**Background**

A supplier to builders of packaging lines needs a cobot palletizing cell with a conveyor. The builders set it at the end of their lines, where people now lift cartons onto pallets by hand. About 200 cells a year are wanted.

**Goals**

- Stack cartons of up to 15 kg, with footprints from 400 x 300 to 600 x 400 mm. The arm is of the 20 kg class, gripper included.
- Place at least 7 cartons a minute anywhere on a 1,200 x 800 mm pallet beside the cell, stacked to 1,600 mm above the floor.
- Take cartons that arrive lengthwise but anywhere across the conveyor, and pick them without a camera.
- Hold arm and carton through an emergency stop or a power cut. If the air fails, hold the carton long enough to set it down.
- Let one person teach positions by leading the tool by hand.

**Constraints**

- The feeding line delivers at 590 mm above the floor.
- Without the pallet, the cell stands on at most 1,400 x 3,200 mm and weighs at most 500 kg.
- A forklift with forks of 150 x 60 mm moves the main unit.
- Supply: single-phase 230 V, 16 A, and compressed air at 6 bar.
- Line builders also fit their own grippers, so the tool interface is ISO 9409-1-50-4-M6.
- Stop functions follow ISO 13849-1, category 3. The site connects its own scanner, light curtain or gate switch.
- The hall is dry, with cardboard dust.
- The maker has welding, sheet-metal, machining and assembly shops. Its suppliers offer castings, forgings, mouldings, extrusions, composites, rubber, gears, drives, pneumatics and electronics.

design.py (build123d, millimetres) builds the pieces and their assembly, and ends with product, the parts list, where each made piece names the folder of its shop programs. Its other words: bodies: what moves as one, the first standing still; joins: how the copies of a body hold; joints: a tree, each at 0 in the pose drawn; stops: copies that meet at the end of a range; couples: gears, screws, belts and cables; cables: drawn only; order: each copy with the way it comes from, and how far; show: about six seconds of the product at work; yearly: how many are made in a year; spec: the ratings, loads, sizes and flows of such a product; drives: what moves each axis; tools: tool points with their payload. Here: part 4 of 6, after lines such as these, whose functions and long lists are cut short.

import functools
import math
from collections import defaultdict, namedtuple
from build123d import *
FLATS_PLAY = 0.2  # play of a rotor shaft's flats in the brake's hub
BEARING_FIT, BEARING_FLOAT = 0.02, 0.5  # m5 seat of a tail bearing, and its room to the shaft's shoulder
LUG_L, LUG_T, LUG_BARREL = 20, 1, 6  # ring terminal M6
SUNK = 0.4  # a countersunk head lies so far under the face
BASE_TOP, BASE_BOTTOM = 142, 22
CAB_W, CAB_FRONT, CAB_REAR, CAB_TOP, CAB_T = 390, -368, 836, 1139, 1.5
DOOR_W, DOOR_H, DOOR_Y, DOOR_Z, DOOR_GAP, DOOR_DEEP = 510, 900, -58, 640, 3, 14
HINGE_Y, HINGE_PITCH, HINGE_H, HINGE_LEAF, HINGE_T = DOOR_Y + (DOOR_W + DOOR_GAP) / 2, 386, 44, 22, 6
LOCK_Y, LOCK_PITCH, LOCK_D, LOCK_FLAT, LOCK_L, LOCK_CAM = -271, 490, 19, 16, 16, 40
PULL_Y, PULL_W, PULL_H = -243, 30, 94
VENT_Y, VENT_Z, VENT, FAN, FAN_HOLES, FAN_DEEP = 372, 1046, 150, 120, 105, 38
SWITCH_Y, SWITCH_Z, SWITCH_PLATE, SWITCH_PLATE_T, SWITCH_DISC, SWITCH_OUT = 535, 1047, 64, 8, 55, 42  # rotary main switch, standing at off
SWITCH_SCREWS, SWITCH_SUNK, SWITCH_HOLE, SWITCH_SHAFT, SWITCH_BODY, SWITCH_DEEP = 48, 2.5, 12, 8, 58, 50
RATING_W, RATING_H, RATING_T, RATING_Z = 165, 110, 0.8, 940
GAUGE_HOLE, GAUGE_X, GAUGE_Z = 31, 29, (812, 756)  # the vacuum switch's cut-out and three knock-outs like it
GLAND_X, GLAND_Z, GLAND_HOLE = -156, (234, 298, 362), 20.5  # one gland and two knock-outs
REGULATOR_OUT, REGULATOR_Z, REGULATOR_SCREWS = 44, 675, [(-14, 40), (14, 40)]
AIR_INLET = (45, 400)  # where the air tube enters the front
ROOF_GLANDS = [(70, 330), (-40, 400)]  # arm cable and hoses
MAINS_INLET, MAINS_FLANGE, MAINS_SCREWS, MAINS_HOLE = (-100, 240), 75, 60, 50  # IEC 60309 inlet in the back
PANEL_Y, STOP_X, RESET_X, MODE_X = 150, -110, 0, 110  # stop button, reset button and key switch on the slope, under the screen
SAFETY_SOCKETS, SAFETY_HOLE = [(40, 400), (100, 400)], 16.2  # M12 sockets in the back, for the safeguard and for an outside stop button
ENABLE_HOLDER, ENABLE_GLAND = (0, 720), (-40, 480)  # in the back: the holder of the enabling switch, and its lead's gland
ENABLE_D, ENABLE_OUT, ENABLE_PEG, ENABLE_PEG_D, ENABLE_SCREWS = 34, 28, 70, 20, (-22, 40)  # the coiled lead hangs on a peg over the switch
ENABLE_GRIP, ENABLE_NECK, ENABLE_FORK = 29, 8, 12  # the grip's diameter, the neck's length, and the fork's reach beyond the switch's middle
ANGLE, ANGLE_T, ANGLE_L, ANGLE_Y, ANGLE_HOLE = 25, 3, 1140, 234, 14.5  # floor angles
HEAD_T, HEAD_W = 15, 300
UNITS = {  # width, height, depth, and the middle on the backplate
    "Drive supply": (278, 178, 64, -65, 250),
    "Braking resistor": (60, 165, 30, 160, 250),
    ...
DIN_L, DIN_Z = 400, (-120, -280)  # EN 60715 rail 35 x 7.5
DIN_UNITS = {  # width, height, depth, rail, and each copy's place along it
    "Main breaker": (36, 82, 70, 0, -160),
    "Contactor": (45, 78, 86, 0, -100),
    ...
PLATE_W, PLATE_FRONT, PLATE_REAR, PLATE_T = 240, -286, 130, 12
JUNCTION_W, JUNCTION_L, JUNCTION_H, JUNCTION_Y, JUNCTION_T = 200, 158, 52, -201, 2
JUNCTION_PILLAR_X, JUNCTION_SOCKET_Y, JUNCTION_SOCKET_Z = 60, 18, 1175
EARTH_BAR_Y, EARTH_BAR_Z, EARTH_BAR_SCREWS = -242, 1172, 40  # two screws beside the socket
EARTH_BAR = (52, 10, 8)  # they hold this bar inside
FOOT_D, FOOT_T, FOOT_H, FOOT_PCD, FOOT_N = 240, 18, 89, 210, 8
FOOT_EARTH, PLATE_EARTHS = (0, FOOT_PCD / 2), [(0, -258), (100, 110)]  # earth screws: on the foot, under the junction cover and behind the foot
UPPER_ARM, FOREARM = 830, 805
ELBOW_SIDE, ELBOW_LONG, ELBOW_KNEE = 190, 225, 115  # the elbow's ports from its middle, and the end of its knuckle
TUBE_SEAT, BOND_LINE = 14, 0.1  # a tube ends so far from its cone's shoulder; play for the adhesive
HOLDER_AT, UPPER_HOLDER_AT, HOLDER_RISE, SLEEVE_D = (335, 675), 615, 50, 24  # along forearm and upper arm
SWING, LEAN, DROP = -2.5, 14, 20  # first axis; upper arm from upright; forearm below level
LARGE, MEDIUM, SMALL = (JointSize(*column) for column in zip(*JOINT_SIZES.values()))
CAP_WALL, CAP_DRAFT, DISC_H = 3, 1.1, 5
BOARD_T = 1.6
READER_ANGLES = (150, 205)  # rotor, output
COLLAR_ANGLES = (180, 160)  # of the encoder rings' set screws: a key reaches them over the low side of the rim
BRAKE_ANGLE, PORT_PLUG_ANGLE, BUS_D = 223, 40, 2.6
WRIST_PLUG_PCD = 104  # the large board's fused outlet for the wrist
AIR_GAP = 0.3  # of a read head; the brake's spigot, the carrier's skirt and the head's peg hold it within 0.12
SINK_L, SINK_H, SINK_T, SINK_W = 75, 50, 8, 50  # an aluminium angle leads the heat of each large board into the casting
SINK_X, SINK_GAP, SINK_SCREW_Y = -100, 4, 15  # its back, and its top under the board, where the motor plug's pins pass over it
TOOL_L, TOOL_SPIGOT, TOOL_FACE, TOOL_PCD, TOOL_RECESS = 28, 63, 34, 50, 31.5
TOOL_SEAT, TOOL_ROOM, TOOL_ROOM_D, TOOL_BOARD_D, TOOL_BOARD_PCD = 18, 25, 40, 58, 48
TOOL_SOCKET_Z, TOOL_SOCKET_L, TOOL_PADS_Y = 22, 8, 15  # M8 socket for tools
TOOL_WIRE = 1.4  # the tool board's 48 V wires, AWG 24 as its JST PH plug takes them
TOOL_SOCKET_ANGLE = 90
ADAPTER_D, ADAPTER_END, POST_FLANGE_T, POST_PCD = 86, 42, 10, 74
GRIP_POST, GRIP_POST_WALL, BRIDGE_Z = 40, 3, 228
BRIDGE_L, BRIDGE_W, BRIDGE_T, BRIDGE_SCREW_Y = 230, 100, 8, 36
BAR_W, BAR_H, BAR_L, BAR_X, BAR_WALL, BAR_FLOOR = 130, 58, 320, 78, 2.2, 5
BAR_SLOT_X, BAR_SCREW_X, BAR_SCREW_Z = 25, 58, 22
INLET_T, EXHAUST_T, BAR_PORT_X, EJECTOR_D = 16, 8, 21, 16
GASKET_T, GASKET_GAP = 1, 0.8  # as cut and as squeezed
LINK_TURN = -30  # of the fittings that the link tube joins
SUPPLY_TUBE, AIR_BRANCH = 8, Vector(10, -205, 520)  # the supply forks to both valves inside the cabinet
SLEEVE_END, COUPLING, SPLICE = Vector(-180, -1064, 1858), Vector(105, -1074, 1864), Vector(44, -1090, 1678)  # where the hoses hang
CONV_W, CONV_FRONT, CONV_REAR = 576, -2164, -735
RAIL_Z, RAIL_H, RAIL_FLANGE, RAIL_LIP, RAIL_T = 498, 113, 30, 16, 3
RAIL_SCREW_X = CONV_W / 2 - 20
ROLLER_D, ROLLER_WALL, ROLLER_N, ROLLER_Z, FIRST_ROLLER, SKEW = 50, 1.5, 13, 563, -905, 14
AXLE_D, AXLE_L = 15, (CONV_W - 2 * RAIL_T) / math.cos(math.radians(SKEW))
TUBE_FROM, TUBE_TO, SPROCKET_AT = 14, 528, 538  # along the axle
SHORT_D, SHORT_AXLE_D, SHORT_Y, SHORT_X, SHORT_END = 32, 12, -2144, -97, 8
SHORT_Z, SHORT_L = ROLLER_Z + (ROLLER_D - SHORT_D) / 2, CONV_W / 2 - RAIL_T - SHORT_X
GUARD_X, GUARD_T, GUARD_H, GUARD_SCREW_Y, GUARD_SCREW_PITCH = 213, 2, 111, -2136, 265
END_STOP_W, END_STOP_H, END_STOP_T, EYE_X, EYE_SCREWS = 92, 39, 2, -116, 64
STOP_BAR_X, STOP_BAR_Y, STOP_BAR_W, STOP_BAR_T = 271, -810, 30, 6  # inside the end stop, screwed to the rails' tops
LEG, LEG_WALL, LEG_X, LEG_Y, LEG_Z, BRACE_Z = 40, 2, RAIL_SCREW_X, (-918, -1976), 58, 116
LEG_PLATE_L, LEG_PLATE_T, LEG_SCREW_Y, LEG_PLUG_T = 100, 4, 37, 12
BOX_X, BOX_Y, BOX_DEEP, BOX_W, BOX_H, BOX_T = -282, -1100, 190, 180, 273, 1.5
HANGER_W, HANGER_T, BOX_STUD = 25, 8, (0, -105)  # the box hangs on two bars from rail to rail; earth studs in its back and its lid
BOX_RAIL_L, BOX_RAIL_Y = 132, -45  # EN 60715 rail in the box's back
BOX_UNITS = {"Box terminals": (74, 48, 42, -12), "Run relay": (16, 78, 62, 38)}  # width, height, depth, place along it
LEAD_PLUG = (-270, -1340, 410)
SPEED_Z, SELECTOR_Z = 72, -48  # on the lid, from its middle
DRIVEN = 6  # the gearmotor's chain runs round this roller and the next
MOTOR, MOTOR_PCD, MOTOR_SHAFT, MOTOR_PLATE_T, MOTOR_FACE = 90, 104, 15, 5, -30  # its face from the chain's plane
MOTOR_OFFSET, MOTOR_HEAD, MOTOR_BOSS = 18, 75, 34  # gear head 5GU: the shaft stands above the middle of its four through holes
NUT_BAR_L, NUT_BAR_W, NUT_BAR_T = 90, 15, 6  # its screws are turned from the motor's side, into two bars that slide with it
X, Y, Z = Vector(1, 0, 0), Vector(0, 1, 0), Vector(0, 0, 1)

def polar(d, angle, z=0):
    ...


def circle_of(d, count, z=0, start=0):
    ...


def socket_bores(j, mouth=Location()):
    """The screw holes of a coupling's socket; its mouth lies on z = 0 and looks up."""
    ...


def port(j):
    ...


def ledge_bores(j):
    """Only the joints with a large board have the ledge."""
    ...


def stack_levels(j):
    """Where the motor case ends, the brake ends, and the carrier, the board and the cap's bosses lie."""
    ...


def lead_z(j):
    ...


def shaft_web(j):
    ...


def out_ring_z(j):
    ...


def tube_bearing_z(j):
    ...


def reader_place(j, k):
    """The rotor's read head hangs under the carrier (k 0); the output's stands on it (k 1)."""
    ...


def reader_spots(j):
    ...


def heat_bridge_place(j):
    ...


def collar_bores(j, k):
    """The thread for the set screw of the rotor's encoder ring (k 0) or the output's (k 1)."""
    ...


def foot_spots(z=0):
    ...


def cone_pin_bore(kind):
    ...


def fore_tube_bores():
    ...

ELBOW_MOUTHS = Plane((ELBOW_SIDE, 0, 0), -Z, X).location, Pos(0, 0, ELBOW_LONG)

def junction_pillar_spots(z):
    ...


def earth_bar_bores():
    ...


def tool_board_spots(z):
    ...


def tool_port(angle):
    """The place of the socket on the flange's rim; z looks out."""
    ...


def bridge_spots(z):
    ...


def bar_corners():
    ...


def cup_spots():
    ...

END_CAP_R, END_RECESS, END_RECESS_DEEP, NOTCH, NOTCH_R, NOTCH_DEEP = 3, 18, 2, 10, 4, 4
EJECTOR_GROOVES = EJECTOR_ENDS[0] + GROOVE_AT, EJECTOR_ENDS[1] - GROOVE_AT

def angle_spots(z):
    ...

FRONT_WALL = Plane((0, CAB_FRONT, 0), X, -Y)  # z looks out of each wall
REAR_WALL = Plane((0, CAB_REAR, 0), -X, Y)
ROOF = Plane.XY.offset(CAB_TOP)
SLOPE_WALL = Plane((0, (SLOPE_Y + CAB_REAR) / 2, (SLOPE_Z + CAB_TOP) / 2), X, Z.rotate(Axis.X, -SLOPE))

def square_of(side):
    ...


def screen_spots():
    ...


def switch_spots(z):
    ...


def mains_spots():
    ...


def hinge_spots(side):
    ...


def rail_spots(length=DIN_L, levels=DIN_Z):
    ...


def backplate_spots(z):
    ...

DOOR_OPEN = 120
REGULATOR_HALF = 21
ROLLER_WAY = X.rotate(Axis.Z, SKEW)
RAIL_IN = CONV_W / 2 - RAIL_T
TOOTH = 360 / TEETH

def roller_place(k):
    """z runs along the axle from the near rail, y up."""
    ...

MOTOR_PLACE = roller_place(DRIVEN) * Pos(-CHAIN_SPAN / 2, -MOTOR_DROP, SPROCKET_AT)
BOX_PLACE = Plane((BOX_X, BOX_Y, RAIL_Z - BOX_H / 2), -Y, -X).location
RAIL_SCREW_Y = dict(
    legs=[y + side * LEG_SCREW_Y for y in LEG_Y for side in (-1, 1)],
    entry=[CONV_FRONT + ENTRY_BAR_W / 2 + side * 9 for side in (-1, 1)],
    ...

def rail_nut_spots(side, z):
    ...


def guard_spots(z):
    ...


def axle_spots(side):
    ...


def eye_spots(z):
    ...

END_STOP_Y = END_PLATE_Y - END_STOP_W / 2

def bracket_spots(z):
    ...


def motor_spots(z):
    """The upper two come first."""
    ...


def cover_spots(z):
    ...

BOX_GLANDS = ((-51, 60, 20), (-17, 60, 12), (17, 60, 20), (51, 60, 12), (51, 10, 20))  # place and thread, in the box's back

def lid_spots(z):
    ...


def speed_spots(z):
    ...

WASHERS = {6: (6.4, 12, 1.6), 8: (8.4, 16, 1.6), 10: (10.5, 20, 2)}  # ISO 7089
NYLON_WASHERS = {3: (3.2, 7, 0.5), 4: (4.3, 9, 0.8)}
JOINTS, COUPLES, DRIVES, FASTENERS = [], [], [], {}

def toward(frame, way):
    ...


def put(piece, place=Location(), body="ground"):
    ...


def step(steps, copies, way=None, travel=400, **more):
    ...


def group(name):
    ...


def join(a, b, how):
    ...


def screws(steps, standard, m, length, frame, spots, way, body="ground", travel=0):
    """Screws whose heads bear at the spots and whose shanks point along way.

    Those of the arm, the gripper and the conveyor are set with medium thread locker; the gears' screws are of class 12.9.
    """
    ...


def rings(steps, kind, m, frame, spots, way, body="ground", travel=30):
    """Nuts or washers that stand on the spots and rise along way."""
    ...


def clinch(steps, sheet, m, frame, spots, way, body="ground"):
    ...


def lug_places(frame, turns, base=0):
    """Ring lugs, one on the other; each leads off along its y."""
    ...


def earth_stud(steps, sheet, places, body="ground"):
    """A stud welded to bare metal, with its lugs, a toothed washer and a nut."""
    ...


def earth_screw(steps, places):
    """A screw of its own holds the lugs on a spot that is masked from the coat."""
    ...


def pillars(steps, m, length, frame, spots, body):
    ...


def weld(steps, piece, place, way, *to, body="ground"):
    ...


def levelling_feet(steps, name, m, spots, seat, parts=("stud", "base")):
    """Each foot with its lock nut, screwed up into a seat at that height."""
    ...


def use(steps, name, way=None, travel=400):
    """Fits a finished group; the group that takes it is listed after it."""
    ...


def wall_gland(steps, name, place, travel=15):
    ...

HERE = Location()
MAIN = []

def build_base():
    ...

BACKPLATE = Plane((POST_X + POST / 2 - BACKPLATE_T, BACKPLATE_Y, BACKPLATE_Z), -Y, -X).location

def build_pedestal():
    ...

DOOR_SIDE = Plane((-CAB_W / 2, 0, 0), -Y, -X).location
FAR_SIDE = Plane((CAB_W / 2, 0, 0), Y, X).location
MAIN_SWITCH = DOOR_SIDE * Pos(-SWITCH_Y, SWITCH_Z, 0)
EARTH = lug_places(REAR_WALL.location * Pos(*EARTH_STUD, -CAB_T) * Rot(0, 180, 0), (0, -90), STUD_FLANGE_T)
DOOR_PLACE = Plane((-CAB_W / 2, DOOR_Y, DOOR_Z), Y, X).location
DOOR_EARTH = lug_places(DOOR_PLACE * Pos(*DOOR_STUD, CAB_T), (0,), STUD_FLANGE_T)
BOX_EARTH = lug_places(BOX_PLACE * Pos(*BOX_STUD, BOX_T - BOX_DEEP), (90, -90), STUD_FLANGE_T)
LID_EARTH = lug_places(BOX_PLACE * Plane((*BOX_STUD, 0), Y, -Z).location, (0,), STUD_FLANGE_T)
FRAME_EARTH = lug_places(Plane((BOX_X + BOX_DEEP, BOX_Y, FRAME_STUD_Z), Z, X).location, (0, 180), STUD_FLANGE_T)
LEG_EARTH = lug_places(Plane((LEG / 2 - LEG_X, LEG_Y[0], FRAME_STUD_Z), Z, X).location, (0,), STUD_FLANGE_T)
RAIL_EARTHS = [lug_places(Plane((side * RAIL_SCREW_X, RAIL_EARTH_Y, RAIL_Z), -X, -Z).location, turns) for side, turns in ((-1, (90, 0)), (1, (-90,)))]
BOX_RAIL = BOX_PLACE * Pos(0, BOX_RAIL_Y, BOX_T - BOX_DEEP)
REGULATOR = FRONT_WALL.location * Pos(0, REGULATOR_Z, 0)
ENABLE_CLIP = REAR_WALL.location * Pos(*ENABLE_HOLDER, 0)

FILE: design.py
def build_cabinet():
    steps, inside = group("cabinet"), CAB_W / 2 - CAB_T
    wrapper = weld(steps, "Cabinet wrapper", HERE, None)
    walls = [weld(steps, name, Plane.YZ.offset(x).location, way, wrapper) for name, x, way in (("Cabinet door side", -CAB_W / 2, -X), ("Cabinet far side", inside, X))]
    for side, wall in zip((-1, 1), walls):
        weld(steps, "Floor angle", Pos(side * inside, ANGLE_Y, BASE_TOP) * Rot(0, 0, 90 + 90 * side), -Z, wall)
    clinch(steps, walls[0], 4, HERE, [(-inside, y, z) for y, z in hinge_spots(1)], X)
    step(steps, jamb := put("Door jamb", Pos(-CAB_W / 2, DOOR_Y - DOOR_W / 2 - DOOR_GAP, DOOR_Z)), X, 60)
    join(jamb, walls[0], "weld")

    vents = [DOOR_SIDE * Pos(-VENT_Y, VENT_Z, 0), FAR_SIDE * Pos(VENT_Y, VENT_Z, 0)]
    fan_spots = [(x, y, 0) for x, y in square_of(FAN_HOLES)]
    step(steps, put("Vent grille", vents[0]), -X, 50)
    step(steps, put("Cabinet fan", vents[0] * Pos(0, 0, -CAB_T - FAN_DEEP)), X, 50)
    screws(steps, "ISO4762", 4, 45, vents[0] * Pos(0, 0, -CAB_T - FAN_DEEP), fan_spots, Z)
    step(steps, put("Vent grille", vents[1]), X, 50)
    screws(steps, "ISO7380", 4, 6, vents[1] * Pos(0, 0, -CAB_T), fan_spots, Z, travel=150)
    step(steps, put("Main switch plate", MAIN_SWITCH), -X, 50)
    isolator = step(steps, put("Main switch body", MAIN_SWITCH), X, 50)
    screws(steps, "ISO7380", 4, 12, MAIN_SWITCH, switch_spots(SWITCH_PLATE_T - SWITCH_SUNK), -Z)
    handle = step(steps, put("Main switch handle", MAIN_SWITCH, "main switch"), -X, 50)
    JOINTS.append({"name": "main switch", "type": "hinge", "on": "ground", "moves": "main switch", "at": MAIN_SWITCH.position, "axis": X, "range": [0, 90], "holds_by": [isolator, handle]})
    screen, out = SLOPE_WALL.location, SLOPE_WALL.z_dir
    step(steps, [put("Touch screen", screen), put("Touch screen glass", screen * Pos(0, 0, 7))], out, 80)
    screws(steps, "TAPPING", 4.2, 16, screen, [(x, y, 8) for x, y in screen_spots()], -Z)
    step(steps, put("Stop button legend", screen * Pos(STOP_X, PANEL_Y, 0)), out, 50)
    for name, x, fronts in (("Stop button", STOP_X, (" body", " head")), ("Reset button", RESET_X, ("",)), ("Mode switch", MODE_X, ("",))):
        place = screen * Pos(x, PANEL_Y, 0)
        step(steps, [put(name + front, place) for front in fronts], out, 40)
        for part in ("nut", "contacts"):
            step(steps, put(f"{name} {part}", place), -out, 40)

    front = FRONT_WALL.location
    join(step(steps, put("Rating plate", front * Pos(0, RATING_Z, 0)), -Y, 50), wrapper, "glue")
    switch = front * Pos(-GAUGE_X, GAUGE_Z[0], 0)
    join(step(steps, [put("Vacuum switch", switch), put("Vacuum switch display", switch * Pos(0, 0, 6))], -Y, 60)[0], wrapper, "snap")
    for place in (front * Pos(GLAND_X, GLAND_Z[0], 0), front * Pos(*AIR_INLET, 0), ROOF.location * Pos(*ROOF_GLANDS[0], 0), REAR_WALL.location * Pos(*ENABLE_GLAND, 0)):
        wall_gland(steps, "Cable gland", place)
    wall_gland(steps, "Hose gland", ROOF.location * Pos(*ROOF_GLANDS[1], 0))
    step(steps, put("Mains inlet", REAR_WALL.location * Pos(*MAINS_INLET, 0)), Y, 40)
    screws(steps, "ISO7380", 4, 12, REAR_WALL.location, [(x, y, 5) for x, y in mains_spots()], -Z)
    rings(steps, "Nut", 4, REAR_WALL.location, [(x, y, -CAB_T) for x, y in mains_spots()], -Z)
    earth_stud(steps, wrapper, EARTH)
    for spot in SAFETY_SOCKETS:
        wall_gland(steps, "Safety socket", REAR_WALL.location * Pos(*spot, 0))
    step(steps, put("Bridging plug", REAR_WALL.location * Pos(*SAFETY_SOCKETS[1], 0)), Y, 20)
    step(steps, put("Enabling switch holder", ENABLE_CLIP), Y, 40)
    screws(steps, "TAPPING", 4.2, 9.5, ENABLE_CLIP, [(0, y, 3) for y in ENABLE_SCREWS], -Z)
    step(steps, put("Enabling switch", ENABLE_CLIP * Plane((0, 10, ENABLE_OUT), X, Y).location), path=[Z * (ENABLE_NECK + 1), Y * 80])
    middle = REGULATOR * Pos(0, 0, REGULATOR_OUT)
    gauge = middle * Pos(0, 0, REGULATOR_HALF + 14)
    unit = step(steps, [put("Regulator body", REGULATOR), put("Regulator knob", middle * Plane((0, 20, 0), X, Y).location), put("Regulator bowl", middle * Plane((0, -36, 0), X, -Y).location),
                        put("Gauge case", gauge), put("Gauge dial", gauge)], -Y, 100)
    join(unit[4], unit[3], "glue")
    screws(steps, "ISO7380", 4, 10, REGULATOR, [(x, y, -CAB_T) for x, y in REGULATOR_SCREWS], Z)
    rings(steps, "Nut", 4, REGULATOR, [(x, y, 2) for x, y in REGULATOR_SCREWS], Z, travel=10)
    inlet = middle * Plane((-REGULATOR_HALF, 0, 0), Z, -X).location
    step(steps, [put("Slide valve", inlet), put("Slide valve plug", inlet)], -X, 40)
    step(steps, put("Outlet fitting", middle * Plane((REGULATOR_HALF, 0, 0), Z, X).location), X, 40)

    steps, pin = group("door"), Vector(-CAB_W / 2 - HINGE_T, HINGE_Y, DOOR_Z)
    hinge_screws = lambda side: [(pin.X + SUNK, y, z) for y, z in hinge_spots(side)]
    door = step(steps, put("Door", DOOR_PLACE, "door"))
    clinch(steps, door, 4, HERE, [(-inside, y, z) for y, z in hinge_spots(-1)], X, "door")
    earth_stud(steps, door, DOOR_EARTH, "door")
    join(step(steps, put("Door pull", DOOR_SIDE * Pos(-PULL_Y, DOOR_Z, 0), "door"), -X, 50), door, "snap")
    JOINTS.append({"name": "door", "type": "hinge", "on": "ground", "moves": "door", "at": pin, "axis": -Z, "range": [0, DOOR_OPEN], "after": {"lower lock": 90, "upper lock": 90}, "holds_by": "hand"})
    for name, side in (("lower lock", -1), ("upper lock", 1)):
        lock = DOOR_SIDE * Pos(-LOCK_Y, DOOR_Z + side * LOCK_PITCH / 2, 0)
        barrel = step(steps, put("Lock barrel", lock, "door"), -X, 40)
        step(steps, put("Lock nut", lock, "door"), X, 30)
        cam = step(steps, put("Lock cam", lock, name), X, 40)
        JOINTS.append({"name": name, "type": "hinge", "on": "door", "moves": name, "at": lock.position, "axis": -X, "range": [0, 90], "holds_by": [barrel, cam]})
    for k in (-1, 0, 1):
        place = Pos(pin + Z * k * HINGE_PITCH)
        step(steps, [put("Hinge frame leaf", place), put("Hinge door leaf", place, "door")], -X, 40)
    screws(steps, "ISO10642", 4, 12, HERE, hinge_screws(-1), X, "door")

    use(MAIN, "cabinet", Z, 1100)
    screws(MAIN, "ISO4762", 6, 12, HERE, angle_spots(BASE_TOP + ANGLE_T), -Z, travel=200)
    use(MAIN, "backplate", -X, 600)
    screws(MAIN, "ISO4762", 6, 10, BACKPLATE, backplate_spots(0), -Z)
    step(MAIN, put("Air branch", Pos(AIR_BRANCH)), -X, 400)  # it hangs on its tubes
    front_edge = Vector(DOOR_DEEP - CAB_W / 2, DOOR_Y - DOOR_W / 2, DOOR_Z)
    step(MAIN, "@door", path=[Y * 16, -X * 100], turn={"at": front_edge, "axis": Z, "angle": 2})  # its cams are hooked behind the jamb first
    screws(MAIN, "ISO10642", 4, 12, HERE, hinge_screws(1), X)


# The arm's frames. UPPER_WAY and FORE_WAY run along the two long links, ACROSS along the three level axes.
ACROSS = X.rotate(Axis.Z, SWING)
UPPER_WAY = Z.rotate(Axis.X, LEAN).rotate(Axis.Z, SWING)
FORE_WAY = (-Y).rotate(Axis.X, DROP).rotate(Axis.Z, SWING)
FOOT = Pos(0, 0, CAB_TOP + PLATE_T)
FOOT_MOUTH = FOOT * Pos(0, 0, FOOT_H)
ARM_EARTHS = [lug_places(FOOT * Pos(*spot, z), (turn,)) for spot, z, turn in ((PLATE_EARTHS[0], 0, 90), (PLATE_EARTHS[1], 0, 0), (FOOT_EARTH, FOOT_T, 0))]
J1 = FOOT_MOUTH * Rot(0, 0, SWING)
J2 = Plane((J1 * port(LARGE)).position, UPPER_WAY, ACROSS).location
J3 = Plane(J2.position + UPPER_WAY * UPPER_ARM + ACROSS * (LARGE.port_z - MEDIUM.port_z), -UPPER_WAY, ACROSS).location
ELBOW = Plane(J3.position - ACROSS * ELBOW_SIDE, ACROSS, FORE_WAY).location
J4 = Plane(ELBOW.position + FORE_WAY * FOREARM + ACROSS * SMALL.port_z, -FORE_WAY, -ACROSS).location
J5 = Plane(J4.position + ACROSS * SMALL.port_l - Z * SMALL.port_z, -ACROSS, Z).location
TOOL = Pos(J5.position)
UPPER_LINK = Plane((J2 * Pos(0, 0, LARGE.port_z)).position, Z.cross(ACROSS).rotate(Axis((0, 0, 0), ACROSS), LEAN), UPPER_WAY).location * Rot(0, 0, -20)
FORE_LINK = Plane(ELBOW.position, FORE_WAY.cross(ACROSS), FORE_WAY).location
BAR_Z = -BRIDGE_Z - BRIDGE_T - BAR_H / 2


def set_collar(steps, j, k, across, frame, body):
    """The set screw of an encoder ring, on a shaft that is so wide there."""
    bore, length = collar_bores(j, k)[0], j.collar[0]
    screws(steps, "ISO4026", j.pillar_m, length, frame, [polar(across + 2 * length, COLLAR_ANGLES[k], bore.at.Z)], bore.way, body)


def build_joint(name, j, frame, output, case_body, out_body, reducer):
    """A joint built on the bench: gear and motor from the front of its housing, brake, encoders and board from the rear."""
    n, spins, rear = j.name, f"{name} rotor", toward(frame, Z)
    case_end, brake_end, carrier_z, board_z, _ = stack_levels(j)

    steps = group(f"{name} motor")
    case = step(steps, put(f"{n} motor case", frame, case_body))
    outer, inner = step(steps, [put(f"{n} bearing outer ring", frame, case_body), put(f"{n} bearing inner ring", frame, spins)], -rear, 200)
    stack = step(steps, put(f"{n} stator", frame, case_body), -rear, 200)
    join(outer, case, "glue"), join(stack, case, "glue")

    steps = group(f"{name} gear")
    gear = step(steps, [put(f"{reducer} case", frame, case_body), put(f"{reducer} output", output, out_body), put(f"{reducer} input", frame, spins)])
    shaft = step(steps, put(f"{n} rotor shaft", frame, spins), rear, 200)
    screws(steps, "ISO4762", *j.in_screws[:2], frame, circle_of(j.in_pcd, j.in_screws[2], shaft_web(j)), -Z, spins)
    magnets = step(steps, put(f"{n} rotor", frame, spins), rear, 200)
    join(magnets, shaft, "glue"), join(inner, shaft, "press")

    steps = group(f"{name} output")
    flange = step(steps, put(f"{n} output flange", output, out_body))
    tube = step(steps, put(f"{n} cable tube", output, out_body), rear, 100)
    join(tube, flange, "press")
    join(step(steps, put(f"{n} seam seal", output, out_body), rear), flange, "press")  # it is stretched on

    steps, carrier, seat = group(f"{name} encoders"), frame * Pos(0, 0, carrier_z), frame * Pos(0, 0, tube_bearing_z(j))
    shared = SMALL if j is SMALL else LARGE  # base, shoulder and elbow share carrier, tube bearing, read heads, output ring and board
    cup = step(steps, put(f"{shared.name} encoder carrier", carrier, case_body))
    race = step(steps, [put(f"{shared.name} tube bearing outer ring", seat, case_body), put(f"{shared.name} tube bearing inner ring", seat, out_body)], rear, 30)[0]
    join(race, cup, "press")
    for k, kind in enumerate(("read head", "absolute read head")):
        head = carrier * reader_place(j, k)
        step(steps, put(f"{shared.name} {kind}", head, case_body), toward(head, Z), 40)
        screws(steps, "ISO4762", j.reader[3], 10, head * Pos(0, 0, -j.carrier[1]), reader_spots(j), Z, case_body, travel=40)

    steps = group(name)
    shell = step(steps, put(f"{n} housing", frame, case_body))
    use(steps, f"{name} motor", -rear, 250), use(steps, f"{name} gear", -rear, 250)
    screws(steps, "ISO4762", *j.gear_screws[:2], frame, circle_of(j.gear_pcd, j.gear_screws[2], j.gear_flange, 180 / j.gear_screws[2]), Z, case_body)
    use(steps, f"{name} output", -rear, 250)
    screws(steps, "ISO4762", *j.out_screws[:2], output, circle_of(j.out_pcd, j.out_screws[2], -j.web), Z, out_body)
    step(steps, [put(f"{n} brake", frame, case_body), put(f"{n} brake disc", frame, spins)], rear, 200)
    screws(steps, "ISO4762", *j.brake_screws[:2], frame, circle_of(j.brake_pcd, 3, brake_end, 30), -Z, case_body)
    step(steps, put(f"{n} rotor encoder ring", frame, spins), rear, 150)
    set_collar(steps, j, 0, j.flats - FLATS_PLAY, frame, spins)
    pillars(steps, j.pillar_m, j.pillars[0], frame, circle_of(j.pillar_pcd, 3, brake_end), case_body)
    use(steps, f"{name} encoders", rear, 150)
    step(steps, put(f"{shared.name} output encoder ring", frame * Pos(0, 0, out_ring_z(j) - out_ring_z(shared)), out_body), rear, 150)
    set_collar(steps, j, 1, j.tube_bearing[0] - BEARING_FIT, frame, out_body)
    pillars(steps, j.pillar_m, j.pillars[1], frame, circle_of(j.pillar_pcd, 3, carrier_z + j.carrier[1]), case_body)
    if shared is LARGE:
        bridge = step(steps, put("Heat bridge", frame * heat_bridge_place(j), case_body), rear, 150)
        screws(steps, "ISO4762", 4, 60, frame, [b.at + Z * SINK_H for b in ledge_bores(j)], -Z, case_body)
        join(step(steps, put("Gap pad", frame * Pos(SINK_X + SINK_L, 0, board_z - SINK_GAP), case_body), rear, 150), bridge, "glue")
    step(steps, put(f"{shared.name} drive board", frame * Pos(0, 0, board_z), case_body), rear, 150)
    pillars(steps, j.pillar_m, j.pillars[2], frame, circle_of(j.pillar_pcd, 3, board_z + BOARD_T), case_body)
    return shell, stack, magnets, gear


def couple(steps, j, mouth, body):
    for bore in socket_bores(j):
        screws(steps, "ISO10642", *j.radial[:2], mouth, [bore.at + bore.way * SUNK], bore.way, body)


def build_link(name, body, first, tube, last, pins):
    """A tube bonded and pinned between its two ends; first and last are (piece, place), and pins are (0, 1 or 2 for these three, the hole in it)."""
    steps, way = group(name), toward(first[1], Z)
    pieces = [first, (tube, first[1] * Pos(0, 0, TUBE_SEAT)), last]
    a, middle, b = copies = [step(steps, put(*piece, body), way if k else None, 100) for k, piece in enumerate(pieces)]
    join(a, middle, "glue"), join(b, middle, "glue")
    for k, bore in pins:
        place = pieces[k][1] * Plane(bore.at, z_dir=bore.way).location
        join(step(steps, put("Dowel", place, body), toward(place, -Z), 30), copies[k], "press")
    return middle


# name, size, frame, frame of the output, body of the housing, body of the output, reducer, ratio, range, rated and peak torque, speed
# The ranges are the bare arm's; in the cell the controller keeps it off the cabinet, and the tool within the 185 degrees each way that its hoses allow
# With 15 kg at full reach, tool plumb, the shoulder holds 625 N m and the elbow 236, both under peak. Eight cycles a minute to a pallet's
# far corner ask 378 and 163 N m RMS, under the ratings; further out the controller lowers the rate, and in a loaded wait it closes the brakes.
# These hold 960 and 400 N m. A stop on the way down puts 835 and 335 N m through the gears, and 835 on the base's bearing.
ELBOW_BEND = 90 + DROP - LEAN
AXES = [
    ("base", LARGE, J1, FOOT_MOUTH, "shoulder", "ground", "Large reducer", 160, [-360, 360], 382, 841, 93),
    ("shoulder", LARGE, J2, J1 * port(LARGE), "upper arm", "shoulder", "Large reducer", 160, [-360, 360], 382, 841, 93),
    ("elbow", MEDIUM, J3, ELBOW * ELBOW_MOUTHS[0], "upper arm", "forearm", "Medium reducer", 100, [-165 - ELBOW_BEND, 165 - ELBOW_BEND], 178, 433, 178),
    ("wrist", SMALL, J4, J5 * port(SMALL), "forearm", "wrist", "Small reducer", 100, [-360, 360], 52, 107, 178),
    ("tool", SMALL, J5, TOOL, "wrist", "tool", "Small reducer", 100, [-360, 360], 52, 107, 178),
]


def build_arm():
    links, shells = ["ground", "shoulder", "upper arm", "forearm", "wrist", "tool"], []
    for k, (name, j, frame, output, case_body, out_body, reducer, ratio, span, rated, peak, speed) in enumerate(AXES):
        shell, stack, magnets, gear = build_joint(f"{name} joint", j, frame, output, case_body, out_body, reducer)
        shells.append(shell)
        axis, spins = ACROSS if 0 < k < 4 else Z, f"{name} joint rotor"
        JOINTS.append({"name": name, "type": "hinge", "on": links[k], "moves": links[k + 1], "at": frame.position, "axis": axis, "range": span})
        JOINTS.append({"name": f"{name} rotor", "type": "hinge", "on": case_body, "moves": spins, "at": frame.position, "axis": axis})
        COUPLES.append({"follows": f"{name} rotor", "drive": name, "ratio": ratio if case_body == links[k + 1] else -ratio, "between": [gear[2], gear[1]], "unit": True})
        DRIVES.append({"joint": name, "by": [stack, magnets], "rated": rated, "peak": peak, "speed": speed, "brake": True})

    upper = build_link("upper arm tube", "upper arm", ("Shoulder cone", J2 * port(LARGE)), "Upper arm tube", ("Upper cone", J3 * port(MEDIUM)), [(0, cone_pin_bore("shoulder")), (2, cone_pin_bore("upper"))])
    root = ELBOW * ELBOW_MOUTHS[1]
    fore = build_link("forearm tube", "forearm", ("Forearm cone", root), "Forearm tube", ("Wrist adapter", J4 * port(SMALL)), [(0, cone_pin_bore("fore")), (1, fore_tube_bores()[1])])
    steps = group("tool flange")
    flange = step(steps, put("Tool flange", TOOL, "tool"))
    step(steps, put("Tool board", TOOL * Pos(0, 0, -TOOL_SEAT), "tool"), Z, 40)
    screws(steps, "ISO4762", 2.5, 6, TOOL, tool_board_spots(BOARD_T - TOOL_SEAT), -Z, "tool")
    step(steps, put("Tool socket", TOOL * tool_port(TOOL_SOCKET_ANGLE).location, "tool"), tool_port(TOOL_SOCKET_ANGLE).z_dir, 20)
    join(step(steps, put("Dowel", TOOL * Pos(TOOL_PCD / 2, 0, -TOOL_FACE - 6), "tool"), -Z, 30), flange, "press")

    plate = Pos(0, 0, CAB_TOP)
    for spot in circle_of(FOOT_PCD, 2, -CAB_T - HEAD_T):
        join(step(MAIN, put("Foot dowel", plate * Pos(spot)), Z, 60), "Head plate-1", "press")
    step(MAIN, put("Arm plate", plate), Z)
    foot = step(MAIN, put("Foot", FOOT), Z)
    screws(MAIN, "ISO4762", 12, 45, FOOT, foot_spots(FOOT_T), -Z)
    for places in ARM_EARTHS:
        earth_screw(MAIN, places)
    steps, lid = group("junction box"), Plane((0, JUNCTION_Y, CAB_TOP + PLATE_T + JUNCTION_H), X, -Z).location
    step(steps, put("Junction cover", lid))
    outlet = Plane((-JUNCTION_W / 2, JUNCTION_Y + JUNCTION_SOCKET_Y, JUNCTION_SOCKET_Z), Y, -X).location
    step(steps, put("Arm socket", outlet), -X, 40)
    step(steps, put("Arm socket nut", outlet * Pos(0, 0, CAB_T - JUNCTION_T)), X, 30)
    step(steps, put("Arm plug", outlet), -X, 40)
    bar = Plane((JUNCTION_T - JUNCTION_W / 2, EARTH_BAR_Y, EARTH_BAR_Z), Y, X).location
    step(steps, put("Earth bar", bar), -Z, 60)
    screws(steps, "ISO7380", 4, 8, bar, [b.at - Z * JUNCTION_T for b in earth_bar_bores()], Z)
    pillars(MAIN, 4, JUNCTION_H - JUNCTION_T, plate, junction_pillar_spots(PLATE_T), "ground")
    use(MAIN, "junction box", Z)
    screws(MAIN, "ISO7380", 4, 8, plate, junction_pillar_spots(PLATE_T + JUNCTION_H), -Z)

    couplings = [  # what comes, from where, the size and mouth of the coupling, its body, and the piece with the socket
        ("@base joint", Z, LARGE, FOOT_MOUTH, "ground", foot),
        ("@shoulder joint", ACROSS, LARGE, J1 * port(LARGE), "shoulder", shells[0]),
        ("@upper arm tube", UPPER_WAY, LARGE, J2 * port(LARGE), "upper arm", shells[1]),
        ("@elbow joint", UPPER_WAY, MEDIUM, J3 * port(MEDIUM), "upper arm", shells[2]),
        (elbow := put("Elbow", ELBOW, "forearm"), -ACROSS, MEDIUM, ELBOW * ELBOW_MOUTHS[0], "forearm", elbow),
        ("@forearm tube", FORE_WAY, MEDIUM, root, "forearm", elbow),
        ("@wrist joint", FORE_WAY, SMALL, J4 * port(SMALL), "forearm", shells[3]),
        ("@tool joint", ACROSS, SMALL, J5 * port(SMALL), "wrist", shells[4]),
        ("@tool flange", -Z, SMALL, TOOL, "tool", flange),
    ]
    for comes, way, j, mouth, body, holder in couplings:
        step(MAIN, comes, way, 150)
        couple(MAIN, j, mouth, body)
        join(step(MAIN, put(f"{j.name} band", mouth, body), in_place="opened"), holder, "press")  # a closed ring: it waits on the link and is stretched over the screws
    for (_, j, frame, _, body, *_), shell in zip(AXES, shells):
        join(step(MAIN, put(f"{j.name} cap seal", frame, body), toward(frame, Z), 150), shell, "glue")
        step(MAIN, put(f"{j.name} cap", frame, body), toward(frame, Z), 150)
        wells = circle_of(j.pillar_pcd, 3, stack_levels(j)[4] + CAP_WALL)
        rings(MAIN, "Nylon washer", j.pillar_m, frame, wells, Z, body, 60)
        screws(MAIN, "ISO4762", j.pillar_m, 2 * j.pillar_m + 2, frame * Pos(0, 0, NYLON_WASHERS[j.pillar_m][2]), wells, -Z, body)
    holders = [("Upper arm", UPPER_LINK * Pos(0, 0, UPPER_HOLDER_AT), "upper arm", upper)] + [("Forearm", FORE_LINK * Pos(0, 0, at), "forearm", fore) for at in HOLDER_AT]
    for link, place, body, tube in holders:
        holder = step(MAIN, put(f"{link} hose holder", place, body), toward(place, X), 60)
        strap = step(MAIN, put(f"{link} strap", place, body), in_place="threaded")
        join(strap, tube, "clamp"), join(strap, holder, "clamp")


def inlet_port(side, port_side):
    """On top of a bar's inlet cap: the air port (port_side -1) or the vacuum tap (1)."""
    return TOOL * Pos(side * BAR_X + port_side * BAR_PORT_X, -BAR_L / 2 - GASKET_GAP - INLET_T / 2, BAR_Z + BAR_H / 2)


def build_gripper():
    for side, name in ((-1, "near bar"), (1, "far bar")):
        steps, bar = group(name), TOOL * Pos(side * BAR_X, 0, BAR_Z)
        step(steps, put("Vacuum bar", bar, "tool"))
        for y in (-BRIDGE_SCREW_Y, BRIDGE_SCREW_Y):
            step(steps, [put("Slot nut", bar * Pos(x, y, BAR_H / 2 - 3), "tool") for x in (-BAR_SLOT_X, BAR_SLOT_X)], Y, BAR_L)
        cartridge, seat = group(f"{name} ejector"), bar * Plane((-BAR_PORT_X, -BAR_L / 2, 0), X, Y).location
        step(cartridge, [put("Ejector", seat, "tool"), put("Ejector flap", seat, "tool")])
        for way, piece, t, groove in ((Y, "Exhaust cap", EXHAUST_T, EJECTOR_GROOVES[1]), (-Y, "Inlet cap", INLET_T, EJECTOR_GROOVES[0])):
            end = bar * Plane(way * BAR_L / 2, Z.cross(way), way).location
            seal = step(cartridge, put("Ejector ring", seat * Pos(0, 0, groove), "tool"), way, 20)
            if way == -Y:
                use(steps, f"{name} ejector", way, BAR_L + 20)
            step(steps, put("Bar gasket", end, "tool"), way, 40)
            join(seal, step(steps, put(piece, end * Pos(0, 0, GASKET_GAP), "tool"), way, 40), "press")
            screws(steps, "ISO4762", 4, {EXHAUST_T: 14, INLET_T: 22}[t], end, [(x, y, GASKET_GAP + t - NOTCH_DEEP) for x, y in bar_corners()], -Z, "tool")
        if side < 0:
            step(steps, [put("Link elbow", inlet_port(side, -1) * Rot(0, 0, 180 - LINK_TURN), "tool"), put("Vacuum tap elbow", inlet_port(side, 1) * Rot(0, 0, 180), "tool")], Z, 30)
        else:
            step(steps, [put("Supply tee", inlet_port(side, -1) * Rot(0, 0, LINK_TURN), "tool"), put("Vacuum tap fitting", inlet_port(side, 1), "tool")], Z, 30)
        step(steps, [put("Cup nipple", bar * Pos(p), "tool") for p in cup_spots()], -Z, 30)
        step(steps, [put("Suction cup", bar * Pos(p), "tool") for p in cup_spots()], -Z, 30)
    steps = group("gripper post")
    bridge = weld(steps, "Bridge plate", TOOL * Pos(0, 0, -BRIDGE_Z - BRIDGE_T), None, body="tool")
    post = weld(steps, "Gripper post", TOOL * Pos(0, 0, -BRIDGE_Z), Z, bridge, body="tool")
    weld(steps, "Post flange", TOOL, Z, post, body="tool")
    for piece, spot in (("Hose coupling", COUPLING), ("Tube union", SPLICE)):
        step(MAIN, put(piece, Plane(spot, Z, X).location, "wrist"), -Y, 100)  # they hang free on their tubes
    step(MAIN, put("Gripper adapter", TOOL, "tool"), -Z, 100)
    screws(MAIN, "ISO10642", 6, 16, TOOL, circle_of(TOOL_PCD, 4, SUNK - ADAPTER_END, 45), Z, "tool")
    use(MAIN, "gripper post", -Z, 100)
    screws(MAIN, "ISO4762", 5, 20, TOOL, circle_of(POST_PCD, 6, -ADAPTER_END - POST_FLANGE_T), Z, "tool")
    use(MAIN, "near bar", -Z, 100), use(MAIN, "far bar", -Z, 100)
    screws(MAIN, "ISO4762", 5, 16, TOOL, bridge_spots(-BRIDGE_Z), -Z, "tool")


def axle_screws(steps, side):
    rings(steps, "Washer", 8, HERE, axle_spots(side), X * side)
    screws(steps, "ISO4762", 8, 16, HERE, [p + X * side * WASHERS[8][2] for p in axle_spots(side)], -X * side)


def motor_screws(steps, spots):
    rings(steps, "Washer", 6, MOTOR_PLACE, spots, -Z)
    screws(steps, "ISO4762", 6, 90, MOTOR_PLACE * Pos(0, 0, -WASHERS[6][2]), spots, Z)

def build_conveyor():
    steps, legs = group("stand"), {}
    corners = [(side * LEG_X, y) for side, y in ((-1, LEG_Y[0]), (1, LEG_Y[0]), (1, LEG_Y[1]), (-1, LEG_Y[1]))]
    last = first = weld(steps, "Leg", Pos(*corners[0], LEG_Z), None)
    legs[corners[0]] = first
    for a, b in zip(corners, corners[1:] + corners[:1]):
        way = (Vector(b) - Vector(a)).normalized()
        brace = weld(steps, "Long brace" if a[0] == b[0] else "Cross brace", Plane(Vector(*a, BRACE_Z) + way * LEG / 2, Z, way).location, Z.cross(-way), last)
        last = legs[b] = weld(steps, "Leg", Pos(*b, LEG_Z), Z, brace) if b not in legs else first
    join(brace, first, "weld")
    for corner, leg in legs.items():
        weld(steps, "Leg plate", Pos(*corner, RAIL_Z - LEG_PLATE_T), Z, leg)
        weld(steps, "Leg plug", Pos(*corner, LEG_Z - LEG_PLUG_T), -Z, leg)
    earth_stud(steps, first, LEG_EARTH)
    levelling_feet(steps, "Stand foot", 12, corners, LEG_Z - LEG_PLUG_T, ("stud", "base", "sole"))

    heads = []
    for k in range(ROLLER_N):
        name, place = f"roller {k + 1}", roller_place(k)
        steps = group(name)
        tube = step(steps, put("Roller tube", place, name))
        heads.append(step(steps, [put("Sprocket head", place, name), put("Sprocket head sleeve", place)], ROLLER_WAY, 100)[0])
        head = step(steps, [put("Bearing head", place, name), put("Bearing head sleeve", place)], -ROLLER_WAY, 100)[0]
        join(heads[-1], tube, "press"), join(head, tube, "press")
        step(steps, put("Roller axle", place), -ROLLER_WAY, AXLE_L + 10)
        JOINTS.append({"name": name, "type": "hinge", "on": "ground", "moves": name, "at": place.position, "axis": -ROLLER_WAY})

    steps, place = group("short roller"), Plane((SHORT_X, SHORT_Y, SHORT_Z), Y, X).location
    tube = step(steps, put("Short roller tube", place, "short roller"))
    for end, way in ((place, -X), (place * Plane((0, 0, SHORT_L), X, -Z).location, X)):
        join(step(steps, [put("Short bearing head", end, "short roller"), put("Short bearing sleeve", end)], way, 60)[0], tube, "press")
    step(steps, put("Short axle", place), -X, SHORT_L + 10)
    JOINTS.append({"name": "short roller", "type": "hinge", "on": "ground", "moves": "short roller", "at": place.position, "axis": -X})
    bench = group("roller bracket")
    clinch(bench, step(bench, put("Roller bracket", Pos(SHORT_X, SHORT_Y, RAIL_Z))), 6, HERE, bracket_spots(RAIL_Z + RAIL_T), Z)
    use(steps, "roller bracket", -X, 100)
    screws(steps, "ISO4762", 6, 12, place, [(0, 0, -RAIL_T)], Z)

    steps, shaft = group("gearmotor"), MOTOR_PLACE * Rot(0, 0, 90 + TOOTH / 4)
    step(steps, put("Motor plate", MOTOR_PLACE))
    motor = step(steps, [put("Gearmotor", MOTOR_PLACE), put("Gearmotor shaft", shaft, "motor shaft")], -ROLLER_WAY, 100)
    seats = motor_spots(MOTOR_FACE - MOTOR_HEAD)
    step(steps, [put("Nut bar", MOTOR_PLACE * Pos(p.X, -MOTOR_OFFSET, MOTOR_FACE + MOTOR_PLATE_T + NUT_BAR_T / 2)) for p in seats[:2]], ROLLER_WAY, 60)
    motor_screws(steps, seats[2:])
    wheel = step(steps, put("Drive sprocket", shaft, "motor shaft"), ROLLER_WAY, 60)
    screws(steps, "ISO4026", 5, 8, shaft, [(MOTOR_SHAFT / 2 + 10, 0, -13)], -X, "motor shaft")
    JOINTS.append({"name": "conveyor", "type": "hinge", "on": "ground", "moves": "motor shaft", "at": MOTOR_PLACE.position, "axis": -ROLLER_WAY})
    DRIVES.append({"joint": "conveyor", "by": motor, "rated": 9, "peak": 14, "speed": 560, "brake": False})

    steps = group("end stop")
    plate = weld(steps, "End plate", HERE, None)
    top = Pos(0, END_STOP_Y, RAIL_Z + RAIL_H + END_STOP_H)
    stop = weld(steps, "End stop", top * Rot(180, 0, 0), Z, plate)
    clinch(steps, stop, 4, top, eye_spots(-END_STOP_T), -Z)
    for side in (-1, 1):
        join(step(steps, put("Stop bar", top * Pos(side * STOP_BAR_X, 0, -END_STOP_H)), path=[-Z * 20, -Y * 150]), stop, "weld")
    step(steps, put("Photo eye", top * Pos(EYE_X, 0, 0)), Z)
    screws(steps, "ISO4762", 4, 8, top, eye_spots(2), -Z)

    steps = group("drive box")
    shell = weld(steps, "Box shell", BOX_PLACE, None)
    for side, y in zip((-1, 1), RAIL_SCREW_Y["box"]):
        wall = weld(steps, "Box side", BOX_PLACE * Rot(0, 0, 90 + 90 * side), Y * side, shell)
        weld(steps, "Box hanger", Pos(0, y, RAIL_Z - HANGER_T / 2), Y * side, wall)
    earth_stud(steps, shell, BOX_EARTH)
    earth_stud(steps, shell, FRAME_EARTH)
    clinch(steps, shell, 4, BOX_RAIL * Pos(0, 0, -BOX_T), rail_spots(BOX_RAIL_L, [0]), -Z)
    rail = step(steps, put("Box rail", BOX_RAIL), -X)
    screws(steps, "ISO7380", 4, 6, BOX_RAIL * Pos(0, 0, 1), rail_spots(BOX_RAIL_L, [0]), -Z)
    for name, (*_, x) in BOX_UNITS.items():
        join(step(steps, put(name, BOX_RAIL * Pos(x, 0, 0)), -X), rail, "snap")
    for x, y, m in BOX_GLANDS:
        wall_gland(steps, {20: "Cable gland", 12: "Small gland"}[m], BOX_PLACE * Plane((x, y, -BOX_DEEP), X, -Z).location, BOX_DEEP + 20)
    steps, face = group("box lid"), BOX_PLACE * Pos(0, 0, BOX_T)
    earth_stud(steps, step(steps, put("Box lid", BOX_PLACE)), LID_EARTH)
    step(steps, put("Speed controller", face * Pos(0, SPEED_Z, 0)), -X, 120)
    screws(steps, "TAPPING", 4.2, 9.5, face, speed_spots(4), -Z)
    step(steps, put("Selector switch", face * Pos(0, SELECTOR_Z, 0)), -X, 40)
    step(steps, put("Selector switch nut", face * Pos(0, SELECTOR_Z, 0)), X, 30)
    step(steps, put("Selector switch contacts", face * Pos(0, SELECTOR_Z, 0)), X, 30)

    for side, name in ((-1, "Guide rail"), (1, "Chain rail")):
        steps = group(name.lower())
        clinch(steps, rail := step(steps, put(name)), 6, HERE, rail_nut_spots(side, RAIL_Z + RAIL_T), Z)
    clinch(steps, rail, 5, HERE, guard_spots(RAIL_Z + RAIL_H - GUARD_T - RAIL_T), -Z)

    steps = group("conveyor")
    under = lambda side, name, t: [(side * RAIL_SCREW_X, y, RAIL_Z - t) for y in RAIL_SCREW_Y[name]]
    use(steps, "stand")
    use(steps, "chain rail", Z)
    screws(steps, "ISO4762", 6, 12, HERE, under(1, "legs", LEG_PLATE_T), Z)
    for k in range(ROLLER_N):
        use(steps, f"roller {k + 1}", -ROLLER_WAY, 650)
    axle_screws(steps, 1)
    step(steps, "@gearmotor", path=[-Z * 20, X * 500])
    screws(steps, "ISO4762", 6, 12, HERE, under(1, "motor", MOTOR_PLATE_T), Z)
    for k in range(ROLLER_N - 1):
        loop = step(steps, put("Drive chain" if k == DRIVEN else "Roller chain", roller_place(k) * Pos(0, 0, SPROCKET_AT)), in_place="threaded")  # closed by a joining link
        follows = [(k, wheel, "conveyor"), (k + 1, wheel, "conveyor")] if k == DRIVEN else [(k, heads[k + 1], f"roller {k + 2}")] if k < DRIVEN else [(k + 1, heads[k], f"roller {k + 1}")]
        COUPLES.extend({"follows": f"roller {n + 1}", "drive": drive, "between": [heads[n], driver], "belt": loop} for n, driver, drive in follows)
    motor_screws(steps, seats[:2])  # the motor is slid down until its chain is taut, and all four are tightened
    step(steps, put("Chain guard"), -ROLLER_WAY, 650)  # the chains were laid and closed in the open; it comes over the rollers' free ends
    screws(steps, "ISO7380", 5, 8, HERE, guard_spots(RAIL_Z + RAIL_H), -Z)
    aslant = {"at": Vector(RAIL_IN, SHORT_Y - SHORT_AXLE_D / 2, SHORT_Z), "axis": Z, "angle": 2.4}  # so it passes the last long roller
    step(steps, "@short roller", path=[-X.rotate(Axis.Z, aslant["angle"]) * 75, -Y * 100], turn=aslant)
    screws(steps, "ISO4762", 6, 12, HERE, [(CONV_W / 2, SHORT_Y, SHORT_Z)], -X)
    step(steps, put("Entry bar"), -Y, 100)
    screws(steps, "ISO4762", 6, 12, HERE, under(1, "entry", RAIL_T) + bracket_spots(RAIL_Z - RAIL_T), Z)
    use(steps, "guide rail", -X, 100)
    screws(steps, "ISO4762", 6, 12, HERE, under(-1, "legs", LEG_PLATE_T) + under(-1, "entry", RAIL_T), Z)
    axle_screws(steps, -1)
    step(steps, put("Drive cover", MOTOR_PLACE), ROLLER_WAY, 100)
    screws(steps, "ISO7380", 5, 8, MOTOR_PLACE, cover_spots(MOTOR_FACE + MOTOR_PLATE_T + BOX_T), -Z)
    use(steps, "end stop", Y, 150)
    screws(steps, "ISO4762", 6, 10, HERE, under(-1, "rear", END_STOP_T) + under(1, "rear", END_STOP_T), Z)
    screws(steps, "ISO4762", 5, 10, HERE, [(side * STOP_BAR_X, STOP_BAR_Y, RAIL_Z + RAIL_H - RAIL_T - GUARD_T * (side > 0)) for side in (-1, 1)], Z, travel=215)
    use(steps, "drive box", -X, 600)
    screws(steps, "ISO4762", 6, 16, HERE, under(-1, "box", HANGER_T) + under(1, "box", HANGER_T), Z)
    for places in RAIL_EARTHS:
        earth_screw(steps, places)
    use(steps, "box lid", -X, 150)
    screws(steps, "TAPPING", 4.2, 9.5, BOX_PLACE, lid_spots(BOX_T), -Z)
    use(MAIN, "conveyor", -X, 1000)
    step(MAIN, put("Lead plug", Pos(LEAD_PLUG) * Rot(180, 0, 0)), -X, 100)  # it hangs on its lead


def groups_first(order):
    """Lists each group before the group that takes it."""
    named, listed = {g["group"]: g for g in order}, {}

    def visit(name):
        for inner in (copy[1:] for s in named[name]["steps"] for copy in s["put"] if copy.startswith("@")):
            visit(inner)
        listed.setdefault(name, named[name])

    for name in named:
        visit(name)
    return list(listed.values())


build_base()
build_pedestal()
build_cabinet()
build_arm()
build_gripper()
build_conveyor()


# ---- Cables, wires and hoses

CABLES = []
BEND = 3.2  # bend radius in diameters
BLACK_LEAD, GREY_LEAD, RED_LEAD, BLUE_LEAD, EARTH_LEAD = "black rubber", "grey plastic", "#c8402c plastic", "#22346c plastic", "#8ab41e plastic"
ORANGE_TUBE, CLEAR_TUBE = "#e07a48 plastic", "#c4ccd4 plastic"


def on(body, frame, *points):
    return [(body, (frame * Pos(p)).position) for p in points]


def laid(d, finish, corners):
    """Straight runs between (body, point) corners, with round bends."""
    ways = [(b - a).normalized() for (_, a), (_, b) in zip(corners, corners[1:])]
    through = [[*corners[0], ways[0]]]
    for (body, p), a, b in zip(corners[1:], ways, ways[1:]):
        half = math.radians(a.get_angle(b)) / 2
        reach, bulge = BEND * d * math.tan(half), BEND * d * (1 / math.cos(half) - 1)
        through += [[body, p - a * reach, a], [body, p + (b - a).normalized() * bulge, (a + b).normalized()], [body, p + b * reach, b]] if half > 0.02 else [[body, p, b]]
    CABLES.append({"d": d, "finish": finish, "through": through + [[*corners[-1], ways[-1]]]})


def hung(d, finish, points):
    """A free curve through (body, point) places; two places close together set its way at a fixing."""
    ps = [p for _, p in points]
    ways = [(b - a).normalized() for a, b in zip(ps, ps[1:])]
    runs = [(b - a).length for a, b in zip(ps, ps[1:])]
    ways = ways[:1] + [(a * lb + b * la).normalized() for a, b, la, lb in zip(ways, ways[1:], runs, runs[1:])] + ways[-1:]
    CABLES.append({"d": d, "finish": finish, "through": [[*point, way] for point, way in zip(points, ways)]})


def board_top(j):
    return stack_levels(j)[3] + BOARD_T


def to_board(j, d, angle, outer_d, plug_d, side=0):
    """Rises outside the board at outer_d, and comes down into a plug."""
    shift, top = polar(2 * side, angle + 90), board_top(j) + j.plug_h + BEND * d
    return [polar(outer_d, angle, top) + shift, polar(plug_d, angle, top) + shift, polar(plug_d, angle, board_top(j)) + shift]


def wire_joint(j, frame, body):
    """The leads of motor, brake and both encoders."""
    case_end, _, carrier = stack_levels(j)[:3]
    head = lambda k: (j.ring[0], j.out_ring)[k] + 2 * AIR_GAP + 2 * j.reader[0]
    leads = [(j.lead, GREY_LEAD, 180, j.stator_d - 7, lead_z(j), j.motor_pcd), (j.signal, BLACK_LEAD, BRAKE_ANGLE, j.brake_d, case_end + j.brake_l / 2, j.signal_pcd),
             (j.signal, GREY_LEAD, READER_ANGLES[0], head(0), carrier - j.reader[2] / 2, j.signal_pcd), (j.signal, GREY_LEAD, READER_ANGLES[1], head(1), carrier + j.carrier[1] + j.reader[2] / 2, j.signal_pcd)]
    for d, finish, angle, start, z, plug in leads:
        outer = max(plug + 4 * BEND * d, j.board[0] + 2 * d, start + 2 * BEND * d) + 2
        rise = to_board(j, d, angle, outer, plug)
        if angle == 180 and j is not SMALL:  # the motor's lead steps aside for the heat bridge
            beside = rise[0] + Y * (SINK_W / 2 + d)
            rise[:1] = [Vector(beside.X, beside.Y, carrier), beside]
        laid(d, finish, on(body, frame, polar(start, angle, z), polar(outer, angle, z), *rise))


def lane(j, core, z):
    """Where plus (core -1), minus (1) and the bus (0) run in a joint's cable tube."""
    return Vector(core * j.lanes[0], j.lanes[1] if core else -j.lanes[1], z)


def centre_leg(axis, core, d, end):
    """From the board through the hollow shaft, to end beyond the output."""
    _, j, frame, _, case_body, out_body, *_ = axis
    power = WRIST_PLUG_PCD if j is MEDIUM else j.plug_pcd
    plug = Vector(core * j.lanes[0], power / 2 if core else -j.plug_pcd / 2, board_top(j))
    top = plug.Z + j.plug_h + BEND * d
    return on(case_body, frame, plug, (plug.X, plug.Y, top), lane(j, core, top)) + on(out_body, frame, lane(j, core, -end))


def port_leg(axis, core, d):
    """From the board down to the side port."""
    _, j, frame, _, case_body, *_ = axis
    points = to_board(j, d, PORT_PLUG_ANGLE if core else -PORT_PLUG_ANGLE, j.wire_pcd, j.plug_pcd, core * j.lanes[0])[::-1]
    return on(case_body, frame, *points, (points[-1].X, points[-1].Y, j.port_z))


def wire_arm():
    """48 V and the bus cable (CAN, logic line, safe line) chain from board to board."""
    base, shoulder, elbow, wrist, tool = AXES
    inside = lambda j: j.spigot_l + 6
    for axis in AXES:
        wire_joint(axis[1], axis[2], axis[4])
    for core, finish in ((-1, RED_LEAD), (1, BLACK_LEAD), (0, BLUE_LEAD)):
        thick, thin, fine = (LARGE.wire, SMALL.wire, TOOL_WIRE) if core else (BUS_D, BUS_D, BUS_D)
        leg = centre_leg(base, core, thick, FOOT_H + PLATE_T / 2)
        x, y, z = core * 5, JUNCTION_Y + JUNCTION_SOCKET_Y - core * 5, JUNCTION_SOCKET_Z
        laid(thick, finish, leg + on("ground", HERE, (x, -130, CAB_TOP + PLATE_T / 2), (x, -155, z), (x, y, z), (22 - JUNCTION_W / 2, y, z)))
        laid(thick, finish, centre_leg(shoulder, core, thick, inside(LARGE)) + port_leg(base, core, thick)[::-1])
        ends = LARGE.port_l - inside(LARGE), UPPER_ARM - MEDIUM.port_l + inside(MEDIUM)
        laid(thick, finish, port_leg(shoulder, core, thick) + on("upper arm", UPPER_LINK, *[lane(LARGE, core, z) for z in ends]) + port_leg(elbow, core, thick)[::-1])
        laid(thin, finish, centre_leg(elbow, core, thin, ELBOW_SIDE - 5 * (not core)) + on("forearm", FORE_LINK, lane(SMALL, core, FOREARM - SMALL.port_l + inside(SMALL))) + port_leg(wrist, core, thin)[::-1])
        laid(thin, finish, centre_leg(wrist, core, thin, inside(SMALL)) + port_leg(tool, core, thin)[::-1])
        laid(fine, finish, centre_leg(tool, core, fine, TOOL_SEAT - BOARD_T))
    wall, y = -JUNCTION_W / 2, JUNCTION_Y + JUNCTION_SOCKET_Y
    laid(3, EARTH_LEAD, on("ground", HERE, (wall + 22, y, JUNCTION_SOCKET_Z - 6), (wall + 33, y, JUNCTION_SOCKET_Z - 6), (wall + 33, EARTH_BAR_Y, EARTH_BAR_Z), (wall + JUNCTION_T + EARTH_BAR[2], EARTH_BAR_Y, EARTH_BAR_Z)))
    (inner,), (outer,), (foot,) = ARM_EARTHS
    laid(4, EARTH_LEAD, on("ground", HERE, *[(wall + JUNCTION_T + EARTH_BAR[2] + x, PLATE_EARTHS[0][1], EARTH_BAR_Z) for x in (0, 15)]) + from_lug(inner, 20)[::-1])
    laid(4, EARTH_LEAD, from_lug(outer, 20) + from_lug(foot, 25)[::-1])
    for k, finish in enumerate((RED_LEAD, BLACK_LEAD, BLUE_LEAD, BLUE_LEAD, GREY_LEAD)):  # the socket: 24 V, 0 V, two outputs, one input
        x, z = k // 2 - 1, k % 2 - 0.5 - TOOL_SOCKET_Z
        laid(0.8, finish, on("tool", TOOL, (x, SMALL.neck / 2 - TOOL_SOCKET_L, z), (x, TOOL_PADS_Y + k % 2, z), (x, TOOL_PADS_Y + k % 2, -TOOL_SEAT)))


def terminal(name, x=0, end=-1, copy=0):
    """A terminal on a unit of the backplate: x from its middle, at its lower (end -1) or upper end."""
    if name in UNITS:
        _, h, deep, at_x, at_y = UNITS[name]
        return Vector(at_x + x, at_y - h / 2 + 6, deep - 8)
    _, h, deep, rail, *places = DIN_UNITS[name]
    return Vector(places[copy] + x, DIN_Z[rail] + end * 3 * h / 8, 0.7 * deep)


def leaving(spot, level):
    return on("ground", BACKPLATE, spot, (spot.X, spot.Y, level))


def from_lug(lug, run=50, body="ground"):
    return on(body, lug, *[(0, y, LUG_BARREL / 2) for y in (LUG_L, LUG_L + run)])
